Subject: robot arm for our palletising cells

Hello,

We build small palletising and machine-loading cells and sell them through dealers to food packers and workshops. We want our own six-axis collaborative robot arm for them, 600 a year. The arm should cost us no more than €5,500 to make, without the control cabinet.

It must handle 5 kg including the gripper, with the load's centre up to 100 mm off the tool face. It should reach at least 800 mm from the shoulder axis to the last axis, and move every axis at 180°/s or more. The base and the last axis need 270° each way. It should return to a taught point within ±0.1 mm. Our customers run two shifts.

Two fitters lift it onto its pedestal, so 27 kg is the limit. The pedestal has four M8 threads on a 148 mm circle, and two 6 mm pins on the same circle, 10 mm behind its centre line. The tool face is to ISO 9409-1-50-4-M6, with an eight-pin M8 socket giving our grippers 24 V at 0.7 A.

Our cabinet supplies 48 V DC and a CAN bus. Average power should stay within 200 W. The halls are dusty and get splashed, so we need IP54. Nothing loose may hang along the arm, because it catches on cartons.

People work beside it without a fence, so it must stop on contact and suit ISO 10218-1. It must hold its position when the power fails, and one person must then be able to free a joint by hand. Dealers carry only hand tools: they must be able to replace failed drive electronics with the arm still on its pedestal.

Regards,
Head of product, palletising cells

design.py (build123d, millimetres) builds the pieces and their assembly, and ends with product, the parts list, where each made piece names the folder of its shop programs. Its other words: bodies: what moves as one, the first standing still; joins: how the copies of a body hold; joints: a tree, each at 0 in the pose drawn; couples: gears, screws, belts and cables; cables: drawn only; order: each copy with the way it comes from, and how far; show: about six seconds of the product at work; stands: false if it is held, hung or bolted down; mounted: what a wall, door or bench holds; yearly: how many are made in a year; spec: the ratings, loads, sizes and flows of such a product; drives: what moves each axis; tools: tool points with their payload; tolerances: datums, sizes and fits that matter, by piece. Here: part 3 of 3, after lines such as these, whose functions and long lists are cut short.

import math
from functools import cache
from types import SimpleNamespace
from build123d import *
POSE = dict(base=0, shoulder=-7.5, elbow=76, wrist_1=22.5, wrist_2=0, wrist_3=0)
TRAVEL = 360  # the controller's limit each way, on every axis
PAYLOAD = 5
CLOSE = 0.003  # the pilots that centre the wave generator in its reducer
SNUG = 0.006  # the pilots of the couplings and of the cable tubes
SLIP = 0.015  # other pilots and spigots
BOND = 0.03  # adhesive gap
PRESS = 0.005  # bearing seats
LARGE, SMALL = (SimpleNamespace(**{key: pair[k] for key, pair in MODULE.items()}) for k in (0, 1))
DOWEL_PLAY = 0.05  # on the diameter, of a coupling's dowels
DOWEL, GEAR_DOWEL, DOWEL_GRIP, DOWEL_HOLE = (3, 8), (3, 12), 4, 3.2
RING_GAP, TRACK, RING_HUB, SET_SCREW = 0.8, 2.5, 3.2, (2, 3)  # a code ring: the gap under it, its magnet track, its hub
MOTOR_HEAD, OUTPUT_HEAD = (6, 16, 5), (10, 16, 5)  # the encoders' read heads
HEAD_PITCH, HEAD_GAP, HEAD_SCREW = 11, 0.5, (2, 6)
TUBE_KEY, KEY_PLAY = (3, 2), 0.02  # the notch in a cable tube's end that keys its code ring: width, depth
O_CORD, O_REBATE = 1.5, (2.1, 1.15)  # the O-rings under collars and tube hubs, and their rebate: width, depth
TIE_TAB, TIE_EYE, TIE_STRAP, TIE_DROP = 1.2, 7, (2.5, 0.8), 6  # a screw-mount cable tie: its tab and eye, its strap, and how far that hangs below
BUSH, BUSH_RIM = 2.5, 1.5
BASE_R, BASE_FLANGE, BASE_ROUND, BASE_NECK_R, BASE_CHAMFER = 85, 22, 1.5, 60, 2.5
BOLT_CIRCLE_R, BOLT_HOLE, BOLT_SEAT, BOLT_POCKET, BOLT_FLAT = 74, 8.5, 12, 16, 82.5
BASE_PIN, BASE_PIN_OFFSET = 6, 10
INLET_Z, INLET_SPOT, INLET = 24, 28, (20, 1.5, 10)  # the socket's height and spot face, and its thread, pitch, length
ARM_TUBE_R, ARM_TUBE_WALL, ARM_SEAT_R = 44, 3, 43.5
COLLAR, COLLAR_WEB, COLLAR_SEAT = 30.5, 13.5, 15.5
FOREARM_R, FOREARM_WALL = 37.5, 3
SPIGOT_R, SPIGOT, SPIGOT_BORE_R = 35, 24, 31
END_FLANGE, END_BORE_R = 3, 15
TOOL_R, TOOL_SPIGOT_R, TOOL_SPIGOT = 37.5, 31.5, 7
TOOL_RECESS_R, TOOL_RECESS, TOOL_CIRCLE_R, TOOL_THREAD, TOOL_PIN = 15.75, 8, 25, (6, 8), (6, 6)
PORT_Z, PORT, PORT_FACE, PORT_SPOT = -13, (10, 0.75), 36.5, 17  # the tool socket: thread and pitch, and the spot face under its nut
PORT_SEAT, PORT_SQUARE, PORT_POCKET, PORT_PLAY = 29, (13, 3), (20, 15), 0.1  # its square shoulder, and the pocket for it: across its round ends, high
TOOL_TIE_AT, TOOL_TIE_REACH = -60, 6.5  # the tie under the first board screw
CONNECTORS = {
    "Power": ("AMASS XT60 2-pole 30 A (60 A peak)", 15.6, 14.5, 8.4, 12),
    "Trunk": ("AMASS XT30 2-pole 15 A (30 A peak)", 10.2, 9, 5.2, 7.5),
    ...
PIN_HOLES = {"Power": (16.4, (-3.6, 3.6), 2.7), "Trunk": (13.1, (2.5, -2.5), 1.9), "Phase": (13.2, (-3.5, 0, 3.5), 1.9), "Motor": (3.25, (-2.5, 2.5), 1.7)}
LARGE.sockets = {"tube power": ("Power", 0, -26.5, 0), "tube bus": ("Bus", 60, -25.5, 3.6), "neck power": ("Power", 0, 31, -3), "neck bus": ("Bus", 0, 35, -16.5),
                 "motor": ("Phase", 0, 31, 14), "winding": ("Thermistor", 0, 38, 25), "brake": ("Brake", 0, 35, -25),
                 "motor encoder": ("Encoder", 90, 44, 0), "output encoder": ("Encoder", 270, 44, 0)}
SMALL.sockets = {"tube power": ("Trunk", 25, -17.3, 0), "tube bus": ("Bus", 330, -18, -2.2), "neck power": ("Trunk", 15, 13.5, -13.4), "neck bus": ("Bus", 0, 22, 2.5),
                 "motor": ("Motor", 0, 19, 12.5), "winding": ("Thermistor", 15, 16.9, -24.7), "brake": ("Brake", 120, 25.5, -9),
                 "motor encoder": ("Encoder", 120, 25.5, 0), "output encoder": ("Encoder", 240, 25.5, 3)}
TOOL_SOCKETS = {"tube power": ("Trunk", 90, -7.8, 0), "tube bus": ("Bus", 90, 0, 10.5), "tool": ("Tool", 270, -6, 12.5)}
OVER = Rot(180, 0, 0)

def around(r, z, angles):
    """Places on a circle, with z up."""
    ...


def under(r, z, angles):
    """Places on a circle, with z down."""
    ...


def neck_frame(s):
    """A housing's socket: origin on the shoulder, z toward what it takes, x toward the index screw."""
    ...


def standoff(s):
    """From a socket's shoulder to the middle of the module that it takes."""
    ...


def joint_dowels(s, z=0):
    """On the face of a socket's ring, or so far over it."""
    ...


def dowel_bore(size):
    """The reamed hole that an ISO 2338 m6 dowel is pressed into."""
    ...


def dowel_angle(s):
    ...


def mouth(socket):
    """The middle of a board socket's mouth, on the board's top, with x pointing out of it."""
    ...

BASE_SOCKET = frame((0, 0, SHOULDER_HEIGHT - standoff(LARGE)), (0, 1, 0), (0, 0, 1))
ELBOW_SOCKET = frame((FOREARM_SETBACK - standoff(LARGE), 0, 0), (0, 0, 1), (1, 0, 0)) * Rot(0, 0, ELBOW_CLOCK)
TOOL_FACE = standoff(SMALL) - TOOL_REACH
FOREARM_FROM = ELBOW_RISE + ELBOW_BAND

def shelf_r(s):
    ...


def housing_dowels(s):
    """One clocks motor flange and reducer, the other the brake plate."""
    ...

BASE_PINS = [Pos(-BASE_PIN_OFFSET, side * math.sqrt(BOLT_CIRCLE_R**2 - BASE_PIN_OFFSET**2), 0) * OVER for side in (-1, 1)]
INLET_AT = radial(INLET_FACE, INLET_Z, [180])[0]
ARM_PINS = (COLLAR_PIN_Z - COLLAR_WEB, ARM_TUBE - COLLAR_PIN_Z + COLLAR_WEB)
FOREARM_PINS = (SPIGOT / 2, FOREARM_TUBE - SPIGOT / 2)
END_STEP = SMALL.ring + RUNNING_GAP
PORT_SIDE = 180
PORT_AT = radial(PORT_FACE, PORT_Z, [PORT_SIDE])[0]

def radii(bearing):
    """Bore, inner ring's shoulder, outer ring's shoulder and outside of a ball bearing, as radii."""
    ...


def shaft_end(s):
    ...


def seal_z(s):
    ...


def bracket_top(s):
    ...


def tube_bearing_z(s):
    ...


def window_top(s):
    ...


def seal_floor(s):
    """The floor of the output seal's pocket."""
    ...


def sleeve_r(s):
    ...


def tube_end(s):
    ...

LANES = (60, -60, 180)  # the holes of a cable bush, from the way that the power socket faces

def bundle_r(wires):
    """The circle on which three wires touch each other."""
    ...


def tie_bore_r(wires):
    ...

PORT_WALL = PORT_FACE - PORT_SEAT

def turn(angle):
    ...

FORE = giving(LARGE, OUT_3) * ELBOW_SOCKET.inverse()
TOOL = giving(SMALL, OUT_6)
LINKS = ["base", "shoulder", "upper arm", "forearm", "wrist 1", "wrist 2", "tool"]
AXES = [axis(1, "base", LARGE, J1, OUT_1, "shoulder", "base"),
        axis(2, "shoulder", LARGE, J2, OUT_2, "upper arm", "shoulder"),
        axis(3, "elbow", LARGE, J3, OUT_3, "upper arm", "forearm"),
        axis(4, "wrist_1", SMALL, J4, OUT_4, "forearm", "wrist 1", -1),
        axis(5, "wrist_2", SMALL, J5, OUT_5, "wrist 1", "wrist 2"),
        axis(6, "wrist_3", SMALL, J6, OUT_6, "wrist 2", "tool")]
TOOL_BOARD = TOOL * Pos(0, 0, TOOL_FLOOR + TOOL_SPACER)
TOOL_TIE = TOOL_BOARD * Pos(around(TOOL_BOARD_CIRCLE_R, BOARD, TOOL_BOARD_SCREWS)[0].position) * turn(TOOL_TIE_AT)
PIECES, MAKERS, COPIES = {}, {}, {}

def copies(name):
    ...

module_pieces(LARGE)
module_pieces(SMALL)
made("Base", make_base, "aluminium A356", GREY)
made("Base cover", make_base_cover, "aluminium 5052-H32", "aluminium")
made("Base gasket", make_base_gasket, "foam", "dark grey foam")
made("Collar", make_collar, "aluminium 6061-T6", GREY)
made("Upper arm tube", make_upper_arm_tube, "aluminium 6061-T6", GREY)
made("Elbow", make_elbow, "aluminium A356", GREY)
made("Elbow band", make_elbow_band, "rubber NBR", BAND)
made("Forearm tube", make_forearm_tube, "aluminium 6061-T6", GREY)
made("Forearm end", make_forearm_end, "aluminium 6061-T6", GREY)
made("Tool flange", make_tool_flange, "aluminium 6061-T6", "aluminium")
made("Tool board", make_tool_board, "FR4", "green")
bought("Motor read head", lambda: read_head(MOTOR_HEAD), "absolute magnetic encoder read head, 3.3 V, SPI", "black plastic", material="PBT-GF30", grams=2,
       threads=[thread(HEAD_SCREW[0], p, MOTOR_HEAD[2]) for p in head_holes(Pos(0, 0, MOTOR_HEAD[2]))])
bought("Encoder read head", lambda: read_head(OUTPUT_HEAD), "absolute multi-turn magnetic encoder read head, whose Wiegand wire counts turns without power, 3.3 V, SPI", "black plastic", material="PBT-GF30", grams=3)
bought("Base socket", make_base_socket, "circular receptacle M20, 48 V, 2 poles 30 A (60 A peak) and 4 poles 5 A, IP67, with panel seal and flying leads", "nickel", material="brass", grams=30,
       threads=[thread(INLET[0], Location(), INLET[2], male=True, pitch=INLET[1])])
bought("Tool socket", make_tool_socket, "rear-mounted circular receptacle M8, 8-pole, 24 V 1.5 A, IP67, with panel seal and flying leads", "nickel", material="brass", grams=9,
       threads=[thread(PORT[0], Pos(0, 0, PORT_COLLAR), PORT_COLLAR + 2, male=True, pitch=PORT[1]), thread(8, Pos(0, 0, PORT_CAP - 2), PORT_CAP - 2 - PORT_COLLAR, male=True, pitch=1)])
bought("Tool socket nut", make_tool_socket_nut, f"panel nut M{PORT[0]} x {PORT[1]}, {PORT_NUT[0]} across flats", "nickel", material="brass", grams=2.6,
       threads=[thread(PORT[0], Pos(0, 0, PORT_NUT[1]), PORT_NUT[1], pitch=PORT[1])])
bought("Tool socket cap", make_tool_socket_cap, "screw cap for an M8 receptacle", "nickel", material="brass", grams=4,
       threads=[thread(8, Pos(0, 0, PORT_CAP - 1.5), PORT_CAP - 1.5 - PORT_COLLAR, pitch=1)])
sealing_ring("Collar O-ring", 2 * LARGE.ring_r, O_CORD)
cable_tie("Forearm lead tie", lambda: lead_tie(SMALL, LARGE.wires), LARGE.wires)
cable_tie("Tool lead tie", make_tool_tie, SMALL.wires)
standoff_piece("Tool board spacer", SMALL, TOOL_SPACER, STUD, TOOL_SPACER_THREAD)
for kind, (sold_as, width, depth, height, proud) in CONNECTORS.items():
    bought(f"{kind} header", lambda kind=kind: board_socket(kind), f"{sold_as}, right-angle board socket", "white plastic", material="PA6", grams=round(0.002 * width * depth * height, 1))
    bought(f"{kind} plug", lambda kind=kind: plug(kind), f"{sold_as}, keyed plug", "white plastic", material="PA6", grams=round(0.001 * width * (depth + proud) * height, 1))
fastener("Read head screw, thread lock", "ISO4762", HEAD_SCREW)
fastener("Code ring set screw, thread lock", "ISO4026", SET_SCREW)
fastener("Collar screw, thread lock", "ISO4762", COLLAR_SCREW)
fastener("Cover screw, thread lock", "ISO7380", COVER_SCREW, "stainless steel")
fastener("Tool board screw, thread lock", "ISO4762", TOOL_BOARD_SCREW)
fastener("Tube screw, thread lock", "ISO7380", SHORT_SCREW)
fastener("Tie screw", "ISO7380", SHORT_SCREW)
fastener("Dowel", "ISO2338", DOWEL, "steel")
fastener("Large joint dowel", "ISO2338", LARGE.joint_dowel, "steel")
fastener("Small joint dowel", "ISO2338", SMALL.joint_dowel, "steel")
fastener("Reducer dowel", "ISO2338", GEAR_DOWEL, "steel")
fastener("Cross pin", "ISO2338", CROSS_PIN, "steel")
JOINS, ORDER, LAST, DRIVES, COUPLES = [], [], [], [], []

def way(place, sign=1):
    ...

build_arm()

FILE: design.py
# ---------------------------------------------------------------- wiring
# Supply rails. One 48 V PELV supply in the cabinet feeds three rails through the base socket, whose shell earths the base. They run from
# board to board, and share the black 0 V wire.
#   Drive, 48 V, 20 A slow fuse, 42 A for a second: the red wire, to the bridges alone. The two-channel stop slows the arm, then opens two
#     contactors in it; the braking resistor stays on the arm's side. 14 AWG as far as J4. Each small board has a 10 A slow fuse at its inlet,
#     which guards it and the 18 AWG wires beyond.
#   Brake, 48 V, 0.56 A, 1 A fuse: a core of the bus lead, to the six coils alone. The stop opens it by two contacts of its own, so the brakes
#     close whatever the boards do, and whatever a falling arm feeds into the drive rail. A hold-to-run button feeds it with the drive rail dead.
#   Control, 48 V, 0.65 A, 1 A fuse: a core of the bus lead. The stop leaves it on, so encoders, bus and gripper stay alive. From it:
#     12 V, 0.3 A: a step-down converter on each drive board, for its gate drivers.
#     3.3 V, 0.3 A: a second converter on each board, for controller, CAN transceiver, current amplifiers and both read heads.
#     24 V, 0.8 A: a step-down converter on the tool board, for the tool socket.
# Each joint, from its own drive board
#   motor: three-phase MOSFET bridge, through the "motor" plug and three phase wires (large 15 A rated, 22 A for a second; small 2.4 A, 5.1 A).
#   winding thermistor: an analogue input, through the "winding" plug and a twin lead.
#   brake: a low-side switch with its diode, through the "brake" plug and a twin lead.
#   motor and output encoder: SPI inputs, each through its plug and a five-core ribbon. Both are absolute, and the output's counts turns
#     without power, so rotor angle and turn are known at switch-on. Contact is sensed from the phase currents.
# CAN bus: a twisted pair in the bus lead, from the base socket through all six boards to the tool board, which terminates it.
# Each lead is ready-made, and its plugs pass the cable tube and the neck. It has no common jacket: the power wires and the bus lead's cores are
# loose, torsion-grade single cores (0.05 mm strands, FEP), which slide on each other. A bush grips it at its own board, and a tie at the next board,
# so no twist or pull reaches a plug. It is untwisted at mid travel, and twists freely over all that lies between: tube, neck and channel, 200 mm
# at the shoulder and 145 at a wrist, more at the other joints. In the tube it lies in a loose coil, whose slack a full turn does not use up.

CABLES = []
TRUNK_COLOURS = ("red rubber", "black rubber", "#6f4aa0 rubber")  # 48 V, 0 V, bus
MOTOR_LANES = {"Large": (-0.6, 1.9, 4.4, 6.5), "Small": (2.2, 3.8, 5.4, -5.4)}  # y of the phases, and of the thermistor's lead
PHASE_D, PHASE_PITCH = {"Large": 2.4, "Small": 1.2}, {"Large": 3.5, "Small": 2.5}  # PTFE wire, 14 and 22 AWG
LEAD_D, TOOL_LEAD_D = 1.3, 2.4
BEND = 3.1  # diameters
COIL_STEPS = 10  # quarter turns along a tube
ARM_LEAD_AT = 90  # how the three wires lie in the shoulder's tie
LOOP_R, LOOP_Z, LOOP = 22, -4, range(90, 361, 30)  # the service loop in the tool flange, which lets the flange hang 100 mm off its joint


def spot(body, at, x, y, z):
    return body, (at * Pos(x, y, z)).position


def wire(d, finish, corners):
    """A wire along straight legs with round bends."""
    legs = [(b - a).normalized() for (_, a), (_, b) in zip(corners, corners[1:])]
    points = [(*corners[0], legs[0])]
    for (body, corner), before, after in zip(corners[1:], legs, legs[1:]):
        half = math.radians(before.get_angle(after)) / 2
        reach = BEND * d * math.tan(half)
        crown = [(body, corner + (after - before).normalized() * reach * math.tan(half / 2), (before + after).normalized())] if half > math.pi / 6 else []
        points += [(body, corner - before * reach, before), *crown, (body, corner + after * reach, after)] if reach > 0.3 else [(body, corner, after)]
    points.append((*corners[-1], legs[-1]))
    CABLES.append({"d": d, "finish": finish, "through": [[body, tuple(p), tuple(heading)] for body, p, heading in points]})


def plug_end_of(board, socket, across=0):
    """Where a wire leaves its plug, with x along it."""
    _, _, _, height, proud = CONNECTORS[socket[0]]
    return board * mouth(socket) * Pos(proud, across, height / 2)


def trunk_terminal(sockets, side, k):
    """The socket and the place across it at which one of the three trunk wires ends."""
    power = sockets[f"{side} power"]
    return (sockets[f"{side} bus"], 0) if k == 2 else (power, PIN_HOLES[power[0]][1][k])


def lane(s, k, facing):
    """Where a trunk wire passes a bush that is turned that way."""
    _, across = trunk_terminal(s.sockets, "tube", k)
    return (turn(facing + math.copysign(LANES[k], across)) * Pos(s.lane_r, 0, 0)).position


def channel_x(s):
    return (s.pocket_r + s.bore_r) / 2 - 0.4


def arch(j, k):
    """From its plug a wire rises, and bends over into the bush in the board."""
    s, r = j.s, BEND * j.s.wires[k]
    start, hole = plug_end_of(Pos(0, 0, s.board_z), *trunk_terminal(s.sockets, "tube", k)), lane(s, k, s.sockets["tube power"][1])
    run = (start.inverse() * Pos(hole)).position.X - 0.2
    slope = math.asin((run - r) / (2 * r))
    knee = r * math.tan(slope / 2) + 0.1
    crest = start.position.Z + (run + 0.2 - knee) * math.tan(slope)
    return [spot(j.case, j.at * start, 0, 0, 0), spot(j.case, j.at * start, knee, 0, 0), spot(j.case, j.at, hole.X, hole.Y, crest)]


def alongside(middle, offset):
    """The corners of a wire beside a lead's middle line, from the line's second corner on. The offset is square to the first leg."""
    legs, corners = [(b - a).normalized() for (_, a), (_, b) in zip(middle, middle[1:])], []
    for (body, corner), before, after in zip(middle[1:], legs, legs[1:] + legs[-1:]):
        mitre = offset - before * (offset.dot(before + after) / before.dot(before + after))
        corners.append((body, corner + mitre))
        offset = mitre - after * mitre.dot(after)
    return corners


def in_bundle(j, k, facing):
    """Where a trunk wire lies in its closed bundle, from the bundle's middle."""
    return (j.at * Pos(lane(j.s, k, facing).normalized() * bundle_r(j.s.wires))).position - j.at.position


def down_the_tube(j, k, beyond):
    """From the board through its bush and the loose coil, and on beside the middle line beyond."""
    s, first, twist = j.s, j.s.sockets["tube power"][1], POSE[j.joint] * (-1 if j.number < 3 else j.way)
    top, foot, corners = s.board_z - 2 * BUSH, s.out_web + 2 * BUSH, arch(j, k)
    for n in range(COIL_STEPS):
        part = n / COIL_STEPS
        at = lane(s, k, first + part * twist).normalized() * (s.lane_r + part * (bundle_r(s.wires) - s.lane_r)) + (turn(90 * n) * Pos(s.coil_r * (n > 0), 0, 0)).position
        corners.append(spot(j.case, j.at, at.X, at.Y, top + part * (foot - top)))
    return corners + alongside([spot(j.output, j.at, 0, 0, z) for z in (top, foot)] + beyond, in_bundle(j, k, first + twist))


def over_the_edge(j, socket, across=0):
    """From a plug straight on to where its wire turns down, between the board's edge and the wall."""
    s, (_, facing, _, middle) = j.s, socket
    start, y = plug_end_of(Pos(0, 0, s.board_z), socket, across), middle + across
    return [spot(j.case, j.at * start, 0, 0, 0), spot(j.case, j.at * turn(facing), math.sqrt((s.bore_r - 1.5) ** 2 - y**2), y, start.position.Z)]


def up_the_channel(j):
    """The middle line of a neck's lead, from its bend to just over its tie."""
    s, at = j.s, j.at * turn(j.s.tie_at)
    return [spot(j.case, at, s.tie_r, 0, z) for z in (0, bracket_top(s) - TIE_DROP + TIE_STRAP[0] + 1)]


def to_neck_plug(j, k):
    return over_the_edge(j, *trunk_terminal(j.s.sockets, "neck", k))[::-1]


def round_the_tool():
    """The middle line of J6's lead, from the tube's mouth round the service loop and through the tie."""
    height = tie_bore_r(SMALL.wires) + TIE_STRAP[1] + 0.1
    loop = [Pos(0, 0, LOOP_Z), *around(LOOP_R, LOOP_Z, LOOP), *around(LOOP_R, 2 * LOOP_Z, [LOOP.step])]
    return [spot("tool", TOOL * place, 0, 0, 0) for place in loop] + [spot("tool", TOOL_TIE, TOOL_TIE_REACH, y, height) for y in (6, -6)]


def wire_trunk(k):
    a1, a2, a3, a4, a5, a6 = AXES
    large, small, colour = LARGE.wires[k], SMALL.wires[k], TRUNK_COLOURS[k]
    wire(large, colour, down_the_tube(a1, k, [spot("base", Location(), 0, 0, INLET_Z), spot("base", INLET_AT, 0, 0, -INLET[2])]))
    wire(large, colour, down_the_tube(a2, k, up_the_channel(a1)) + to_neck_plug(a1, k))
    arm = [spot(a2.case, a2.at * turn(LARGE.tie_at), LARGE.tie_r, 0, LARGE.top), *up_the_channel(a2)[::-1], *up_the_channel(a3)]
    wire(large, colour, to_neck_plug(a2, k)[::-1] + alongside(arm, in_bundle(a2, k, ARM_LEAD_AT)) + to_neck_plug(a3, k))
    wire(large, colour, down_the_tube(a3, k, [spot("forearm", FORE, 0, 0, 0), *up_the_channel(a4)]) + to_neck_plug(a4, k))
    wire(small, colour, down_the_tube(a4, k, up_the_channel(a5)) + to_neck_plug(a5, k))
    wire(small, colour, down_the_tube(a5, k, up_the_channel(a6)) + to_neck_plug(a6, k))
    end = plug_end_of(TOOL_BOARD, *trunk_terminal(TOOL_SOCKETS, "tube", k))
    wire(small, colour, down_the_tube(a6, k, round_the_tool()) + [spot("tool", end, x, 0, 0) for x in (3.4, 0)])


def wire_module(j):
    s, d = j.s, PHASE_D[j.s.name]
    here = lambda x, y, z, angle=0: spot(j.case, j.at * turn(angle), x, y, z)
    to_winding = lambda y: [here(x, y, s.stack[1] + s.winding - 1.5) for x in (channel_x(s), s.stator_r - 3.5)]
    for k, colour in enumerate(("yellow rubber", "green rubber", "blue rubber")):
        wire(d, colour, over_the_edge(j, s.sockets["motor"], (k - 1) * PHASE_PITCH[s.name]) + to_winding(MOTOR_LANES[s.name][k]))
    wire(LEAD_D, "orange rubber", over_the_edge(j, s.sockets["winding"]) + to_winding(MOTOR_LANES[s.name][3]))
    for use, colour, z, r in (("brake", "white", sum(s.brake) / 2, s.brake_r), ("motor encoder", "grey", window_top(s) - TRACK, s.code_ring_r + HEAD_GAP + MOTOR_HEAD[0]),
                              ("output encoder", "grey", bracket_top(s) + TRACK, s.code_ring_r + HEAD_GAP + OUTPUT_HEAD[0])):
        _, facing, _, across = s.sockets[use]
        angle = facing + math.degrees(math.asin(across / (s.bore_r - 1.5))) * (use == "brake")
        wire(LEAD_D, f"{colour} rubber", over_the_edge(j, s.sockets[use]) + [here(s.bore_r - 1.5, 0, z, angle), here(r, 0, z, angle)])


for number in range(3):
    wire_trunk(number)
for module in AXES:
    wire_module(module)
TOOL_LEAD = plug_end_of(TOOL_BOARD, TOOL_SOCKETS["tool"])

TOOL_LEAD_WAY = ((-20.5, 0, PORT_Z), (-11, -17, -9.3), (11, -17, -9.3))  # long enough to hang out of the flange while the board goes in
wire(TOOL_LEAD_D, "grey rubber", [spot("tool", TOOL * PORT_AT, 0, 0, -PORT_WALL - PORT_SQUARE[1]), *(spot("tool", TOOL, *at) for at in TOOL_LEAD_WAY), *(spot("tool", TOOL_LEAD, x, 0, 0) for x in (9, 0))])

if __name__ == "__main__":
    assembly = Compound(children=[
        *copies("Large housing"),  # Large housing
        *copies("Large cap"),  # Large cap
        *copies("Large gasket"),  # Large gasket
        *copies("Large band"),  # Large band
        *copies("Large motor shaft"),  # Large motor shaft
        *copies("Large motor flange"),  # Large motor flange
        *copies("Large brake plate"),  # Large brake plate
        *copies("Large encoder bracket"),  # Large encoder bracket
        *copies("Large output flange"),  # Large output flange
        *copies("Large cable tube"),  # Large cable tube
        *copies("Large tube hub"),  # Large tube hub
        *copies("Large drive board"),  # Large drive board
        *copies("Large flexspline"),  # Large flexspline
        *copies("Large output bearing outer ring"),  # Large output bearing outer ring
        *copies("Large output bearing inner ring"),  # Large output bearing inner ring
        *copies("Large circular spline"),  # Large circular spline
        *copies("Large wave generator"),  # Large wave generator
        *copies("Large stator"),  # Large stator
        *copies("Large rotor"),  # Large rotor
        *copies("Large brake"),  # Large brake
        *copies("Large brake disc"),  # Large brake disc
        *copies("Large brake release lever"),  # Large brake release lever
        *copies("Large release label"),  # Large release label
        *copies("Large motor encoder ring"),  # Large motor encoder ring
        *copies("Large output encoder ring"),  # Large output encoder ring
        *copies("Large front bearing inner ring"),  # Large front bearing inner ring
        *copies("Large front bearing outer ring"),  # Large front bearing outer ring
        *copies("Large rear bearing inner ring"),  # Large rear bearing inner ring
        *copies("Large rear bearing outer ring"),  # Large rear bearing outer ring
        *copies("Large tube bearing inner ring"),  # Large tube bearing inner ring
        *copies("Large tube bearing outer ring"),  # Large tube bearing outer ring
        *copies("Large shaft seal"),  # Large shaft seal
        *copies("Large output seal"),  # Large output seal
        *copies("Large snap ring"),  # Large snap ring
        *copies("Large cable bush"),  # Large cable bush
        *copies("Large O-ring"),  # Large O-ring
        *copies("Large tube O-ring"),  # Large tube O-ring
        *copies("Large lead tie"),  # Large lead tie
        *copies("Large wave spring"),  # Large wave spring
        *copies("Large board pillar, nylon patch"),  # Large board pillar, nylon patch
        *copies("Large cap pillar, nylon patch"),  # Large cap pillar, nylon patch
        *copies("Large reducer screw, thread lock"),  # Large reducer screw, thread lock
        *copies("Large output screw, thread lock"),  # Large output screw, thread lock
        *copies("Large wave generator screw, thread lock"),  # Large wave generator screw, thread lock
        *copies("Large brake screw, thread lock"),  # Large brake screw, thread lock
        *copies("Large joint screw, thread lock"),  # Large joint screw, thread lock
        *copies("Large index screw, thread lock"),  # Large index screw, thread lock
        *copies("Large cap screw"),  # Large cap screw
        *copies("Small housing"),  # Small housing
        *copies("Small cap"),  # Small cap
        *copies("Small gasket"),  # Small gasket
        *copies("Small band"),  # Small band
        *copies("Small motor shaft"),  # Small motor shaft
        *copies("Small motor flange"),  # Small motor flange
        *copies("Small brake plate"),  # Small brake plate
        *copies("Small encoder bracket"),  # Small encoder bracket
        *copies("Small output flange"),  # Small output flange
        *copies("Small cable tube"),  # Small cable tube
        *copies("Small tube hub"),  # Small tube hub
        *copies("Small drive board"),  # Small drive board
        *copies("Small flexspline"),  # Small flexspline
        *copies("Small output bearing outer ring"),  # Small output bearing outer ring
        *copies("Small output bearing inner ring"),  # Small output bearing inner ring
        *copies("Small circular spline"),  # Small circular spline
        *copies("Small wave generator"),  # Small wave generator
        *copies("Small stator"),  # Small stator
        *copies("Small rotor"),  # Small rotor
        *copies("Small brake"),  # Small brake
        *copies("Small brake disc"),  # Small brake disc
        *copies("Small brake release lever"),  # Small brake release lever
        *copies("Small release label"),  # Small release label
        *copies("Small motor encoder ring"),  # Small motor encoder ring
        *copies("Small output encoder ring"),  # Small output encoder ring
        *copies("Small front bearing inner ring"),  # Small front bearing inner ring
        *copies("Small front bearing outer ring"),  # Small front bearing outer ring
        *copies("Small rear bearing inner ring"),  # Small rear bearing inner ring
        *copies("Small rear bearing outer ring"),  # Small rear bearing outer ring
        *copies("Small tube bearing inner ring"),  # Small tube bearing inner ring
        *copies("Small tube bearing outer ring"),  # Small tube bearing outer ring
        *copies("Small shaft seal"),  # Small shaft seal
        *copies("Small output seal"),  # Small output seal
        *copies("Small snap ring"),  # Small snap ring
        *copies("Small cable bush"),  # Small cable bush
        *copies("Small O-ring"),  # Small O-ring
        *copies("Small tube O-ring"),  # Small tube O-ring
        *copies("Small lead tie"),  # Small lead tie
        *copies("Small wave spring"),  # Small wave spring
        *copies("Small board pillar, nylon patch"),  # Small board pillar, nylon patch
        *copies("Small cap pillar, nylon patch"),  # Small cap pillar, nylon patch
        *copies("Small reducer screw, thread lock"),  # Small reducer screw, thread lock
        *copies("Small output screw, thread lock"),  # Small output screw, thread lock
        *copies("Small wave generator screw, thread lock"),  # Small wave generator screw, thread lock
        *copies("Small brake screw, thread lock"),  # Small brake screw, thread lock
        *copies("Small joint screw, thread lock"),  # Small joint screw, thread lock
        *copies("Small index screw, thread lock"),  # Small index screw, thread lock
        *copies("Small cap screw"),  # Small cap screw
        *copies("Base"),  # Base
        *copies("Base cover"),  # Base cover
        *copies("Base gasket"),  # Base gasket
        *copies("Collar"),  # Collar
        *copies("Upper arm tube"),  # Upper arm tube
        *copies("Elbow"),  # Elbow
        *copies("Elbow band"),  # Elbow band
        *copies("Forearm tube"),  # Forearm tube
        *copies("Forearm end"),  # Forearm end
        *copies("Tool flange"),  # Tool flange
        *copies("Tool board"),  # Tool board
        *copies("Motor read head"),  # Motor read head
        *copies("Encoder read head"),  # Encoder read head
        *copies("Base socket"),  # Base socket
        *copies("Tool socket"),  # Tool socket
        *copies("Tool socket nut"),  # Tool socket nut
        *copies("Tool socket cap"),  # Tool socket cap
        *copies("Collar O-ring"),  # Collar O-ring
        *copies("Forearm lead tie"),  # Forearm lead tie
        *copies("Tool lead tie"),  # Tool lead tie
        *copies("Tool board spacer"),  # Tool board spacer
        *copies("Power header"),  # Power header
        *copies("Power plug"),  # Power plug
        *copies("Phase header"),  # Phase header
        *copies("Phase plug"),  # Phase plug
        *copies("Bus header"),  # Bus header
        *copies("Bus plug"),  # Bus plug
        *copies("Trunk header"),  # Trunk header
        *copies("Trunk plug"),  # Trunk plug
        *copies("Motor header"),  # Motor header
        *copies("Motor plug"),  # Motor plug
        *copies("Brake header"),  # Brake header
        *copies("Brake plug"),  # Brake plug
        *copies("Thermistor header"),  # Thermistor header
        *copies("Thermistor plug"),  # Thermistor plug
        *copies("Encoder header"),  # Encoder header
        *copies("Encoder plug"),  # Encoder plug
        *copies("Tool header"),  # Tool header
        *copies("Tool plug"),  # Tool plug
        *copies("Read head screw, thread lock"),  # Read head screw, thread lock
        *copies("Code ring set screw, thread lock"),  # Code ring set screw, thread lock
        *copies("Collar screw, thread lock"),  # Collar screw, thread lock
        *copies("Cover screw, thread lock"),  # Cover screw, thread lock
        *copies("Tool board screw, thread lock"),  # Tool board screw, thread lock
        *copies("Tube screw, thread lock"),  # Tube screw, thread lock
        *copies("Tie screw"),  # Tie screw
        *copies("Dowel"),  # Dowel
        *copies("Large joint dowel"),  # Large joint dowel
        *copies("Small joint dowel"),  # Small joint dowel
        *copies("Reducer dowel"),  # Reducer dowel
        *copies("Cross pin"),  # Cross pin
    ])


def hinge(name, on, moves, j, **more):
    return {"name": name, "type": "hinge", "on": on, "moves": moves, "at": tuple(j.at.position), "axis": way(j.at, j.way), **more}


def fit(r, z, size, position=None, at=Location(), **more):
    """A round face, by a point of its section."""
    return {"at": list((at * Pos(0, r, z)).position), "size": size, **({"position": position} if position else {}), **more}


def level(r, z, place=0.05, at=Location()):
    """A flat face, by a point of its section."""
    return {"at": list((at * Pos(0, r, z)).position), "place": place}


def pin_fits(d, places, position=0.02):
    """Reamed holes, by the places of their mouths."""
    return [{"at": list((place * Pos(0, 0, -2)).position), "d": d, "size": "H7", "position": position} for place in places]


def drawing(face, pilot, *features):
    """A piece seats on face, and is centred by pilot."""
    return {"general": "ISO 2768-mK", "datums": [face["at"], pilot["at"]], "features": [pilot, *features]}


def socket_fits(s, at, position=None):
    """The ring's face and bore, the dowels, and the neck's shoulder, which sets the band's lip. position: of bore and dowels, where the bore is no datum."""
    return [level(s.socket_r + 1.5, s.ring, at=at), fit(s.socket_r, s.ring - 1, "H6", position, at),
            *pin_fits(dowel_bore(s.joint_dowel), [at * place for place in joint_dowels(s)], position or 0.02), level(s.ring_r + 1, 0, at=at)]


def plug_fits(s, z):
    """Shoulder, pilot and dowel holes of a flange whose socket's frame lies at z."""
    return [level(s.socket_r + 1.5, z + s.ring), fit(s.socket_r - SNUG, z + s.ring - 1, "h6"), *pin_fits(s.joint_dowel[0] + DOWEL_PLAY, [place * OVER for place in joint_dowels(s, z)])]


def module_fits(s):
    """What centres the wave generator in its reducer, the rotor in its stator and the code rings under their heads, and what sets the running gap."""
    front, rear, tube, neck, true = radii(s.front_bearing), radii(s.rear_bearing), radii(s.tube_bearing), neck_frame(s), 0.025
    bulkhead, flats = level(s.stator_r + 2, s.bulkhead), [level(s.flats / 2, s.brake[0] + 3, 0.02, turn(side)) for side in (90, 270)]
    drawings = {
        "housing": drawing(bulkhead, fit(s.bore_r, s.gear_back, "H6"), fit(shelf_r(s), s.plate_seat - 1.5, "H6", 0.035), fit(s.stator_r, s.stack[0], "H7", 0.035), level(s.bore_r + 1.5, -s.end),
                           *socket_fits(s, neck, 0.035), fit(s.ring_r, s.ring - 1, "h7", at=neck), *pin_fits(dowel_bore(DOWEL), housing_dowels(s), 0.05)),
        "motor flange": drawing(bulkhead, fit(s.bore_r - CLOSE, s.gear_back + 1, "h6"), fit(front[3] - PRESS, s.front_z + 2, "JS6", true), fit(s.seal[1] / 2, seal_z(s) + 2, "H8", 2 * true),
                                level(s.stator_r, s.gear_back, 0.03)),
        "brake plate": drawing(level(s.stator_r + 2, s.plate_seat), fit(shelf_r(s) - CLOSE, s.plate_seat - 1, "h6"), fit(rear[3] + CLOSE, s.rear_z + 2, "H6", true),
                               fit(s.brake_r + SLIP, s.brake[0] + 0.4, "H7", true)),
        "motor shaft": drawing(level(s.shaft_flange_r - 0.6, s.cam[1]), fit(front[0] + PRESS, s.front_z + 2, "js5"), fit(rear[0] + PRESS, s.rear_z + 2, "js5", 0.02),
                               fit(s.cam_pilot_r - CLOSE, s.cam[1] - 0.5, "h5", 0.02), fit(s.seal[0] / 2, seal_z(s) + 1, "h8", ra=0.4), fit(front[0] - BOND, 0, "h7", 0.03),
                               fit(rear[0] - BOND, s.brake[0] + 3, "h7"), *flats, fit(s.code_seat_r - SLIP, shaft_end(s) - 2, "h7", 0.03)),
        "encoder bracket": drawing(level(s.brake_r - 1, s.brake[1], at=turn(-90)), fit(s.brake_r + SLIP, s.brake[1] - 1, "H7", at=turn(-90)), fit(tube[3] - PRESS, tube_bearing_z(s) + 2, "JS6", true),
                                   level(tube[3] - 0.7, tube_bearing_z(s))),
        "output flange": drawing(*plug_fits(s, -standoff(s)), fit(s.spline_r + SLIP, s.gear_face + 0.5, "H7", true), level(s.spline_r - 1, s.gear_face, 0.03),
                                 fit(s.out_seal[1] / 2, seal_floor(s) + 2, "H8", 2 * true), fit(sleeve_r(s), s.out_web + 3, "H7", true), level(s.tube_hub_r, s.out_web),
                                 level(sleeve_r(s) + 1, s.out_web + O_REBATE[1]), *pin_fits(dowel_bore(DOWEL), around(s.out_circle_r, s.gear_face, [dowel_angle(s)]), 0.04)),
        "tube hub": drawing(level(s.tube_hub_r - 0.5, s.out_web), fit(sleeve_r(s) - SNUG, s.out_web + 2, "h6"), fit(s.tube_r + SNUG, s.out_web + 2, "H7")),
        "cable tube": drawing(level(s.tube_r - 0.25, s.out_web), fit(s.tube_r, 0, "h6"),
                              *(level(side * TUBE_KEY[0] / 2, tube_end(s) - 1, 0.02, Pos(s.tube_r - 0.4, 0, 0)) for side in (-1, 1)))}
    return {f"{s.name} {piece}": sizes for piece, sizes in drawings.items()}


LINK_FITS = {
    "Base": drawing(*socket_fits(LARGE, BASE_SOCKET), level(BASE_R - 3, 0), *pin_fits(BASE_PIN, BASE_PINS, 0.05)),
    "Collar": drawing(level(LARGE.socket_r, LARGE.ring), fit(LARGE.ring_r + SLIP, LARGE.ring / 2, "H7"), fit(ARM_SEAT_R, COLLAR - 3, "H8", 0.05), level(LARGE.ring_r + 1, O_REBATE[1]),
                      *pin_fits(LARGE.joint_dowel[0] + DOWEL_PLAY, [place * OVER for place in joint_dowels(LARGE)])),
    "Upper arm tube": drawing(level(ARM_SEAT_R - 1.5, 0), *(fit(ARM_SEAT_R - BOND, z, "h8") for z in ARM_PINS)),
    "Elbow": drawing(*socket_fits(LARGE, ELBOW_SOCKET), fit(SPIGOT_R - BOND, FOREARM_FROM + SPIGOT / 2, "h8")),
    "Forearm tube": drawing(level(FOREARM_R - 1, 0), *(fit(SPIGOT_R, z, "H8") for z in FOREARM_PINS)),
    "Forearm end": drawing(*plug_fits(SMALL, 0), level(FOREARM_R - 1, END_STEP), fit(SPIGOT_R - BOND, END_STEP + END_FLANGE + SPIGOT / 2, "h8", 0.05)),
    # The tool's side is to ISO 9409-1.
    "Tool flange": drawing(*socket_fits(SMALL, Location()), level(TOOL_CIRCLE_R, TOOL_FACE), fit(TOOL_RECESS_R, TOOL_FACE + TOOL_RECESS / 2, "H7", 0.025),
                           fit(TOOL_SPIGOT_R, TOOL_FACE + TOOL_SPIGOT / 2, "h8", 0.025), *pin_fits(TOOL_PIN[0], under(TOOL_CIRCLE_R, TOOL_FACE, [PORT_SIDE]), 0.05))}
TOOL_POINT = tuple((TOOL * Pos(0, 0, TOOL_FACE)).position)
product = {
    "name": "Six-axis collaborative robot arm, 5 kg",
    "yearly": 600,
    "pieces": PIECES,
    "bodies": {body: [c.name for some in COPIES.values() for c in some if c.body == body] for body in LINKS + [j.rotor for j in AXES]},
    "joins": JOINS,
    # The ranges are the controller's limits. Not all of them can be used: 165 degrees from straight, the elbow brings the wrist
    # to the base joint, and the controller's collision model stops it there
    "joints": [hinge(j.joint, LINKS[j.number - 1], LINKS[j.number], j, range=[-TRAVEL - POSE[j.joint], TRAVEL - POSE[j.joint]]) for j in AXES]
    + [hinge(j.rotor, j.case, j.rotor, j) for j in AXES],
    "couples": COUPLES,
    "drives": DRIVES,
    "tools": [{"on": "Tool flange-1", "at": TOOL_POINT, "payload_kg": PAYLOAD}],
    "cables": CABLES,
    "order": ORDER,
    "stands": False,
    "mounted": ["Base-1"],
    "show": [{"move": {"base": -35, "shoulder": 40, "elbow": 15, "wrist_1": -56, "wrist_3": -170}, "seconds": 1.3},
             {"move": {"shoulder": 15, "elbow": 0, "wrist_1": -16}, "seconds": 0.7},
             {"move": {"base": 85, "wrist_3": 195}, "seconds": 2.1},
             {"move": {"shoulder": 48, "elbow": -5, "wrist_1": -44}, "seconds": 0.7},
             {"move": {"base": 40, "shoulder": 10, "elbow": -20, "wrist_1": -30, "wrist_2": 90, "wrist_3": 90}, "seconds": 1},
             {"move": {"base": 0, "shoulder": 0, "elbow": 0, "wrist_1": 0, "wrist_2": 0, "wrist_3": 0}, "seconds": 1}],
    "tolerances": {**module_fits(LARGE), **module_fits(SMALL), **LINK_FITS},
    "spec": {"grams": 24000,
             "volts": 48, "watts": 200, "ip": 54,
             "mates": [["Tool flange-1", f"PCD {2 * TOOL_CIRCLE_R}"], ["Base-1", f"PCD {2 * BOLT_CIRCLE_R}"]]},
}
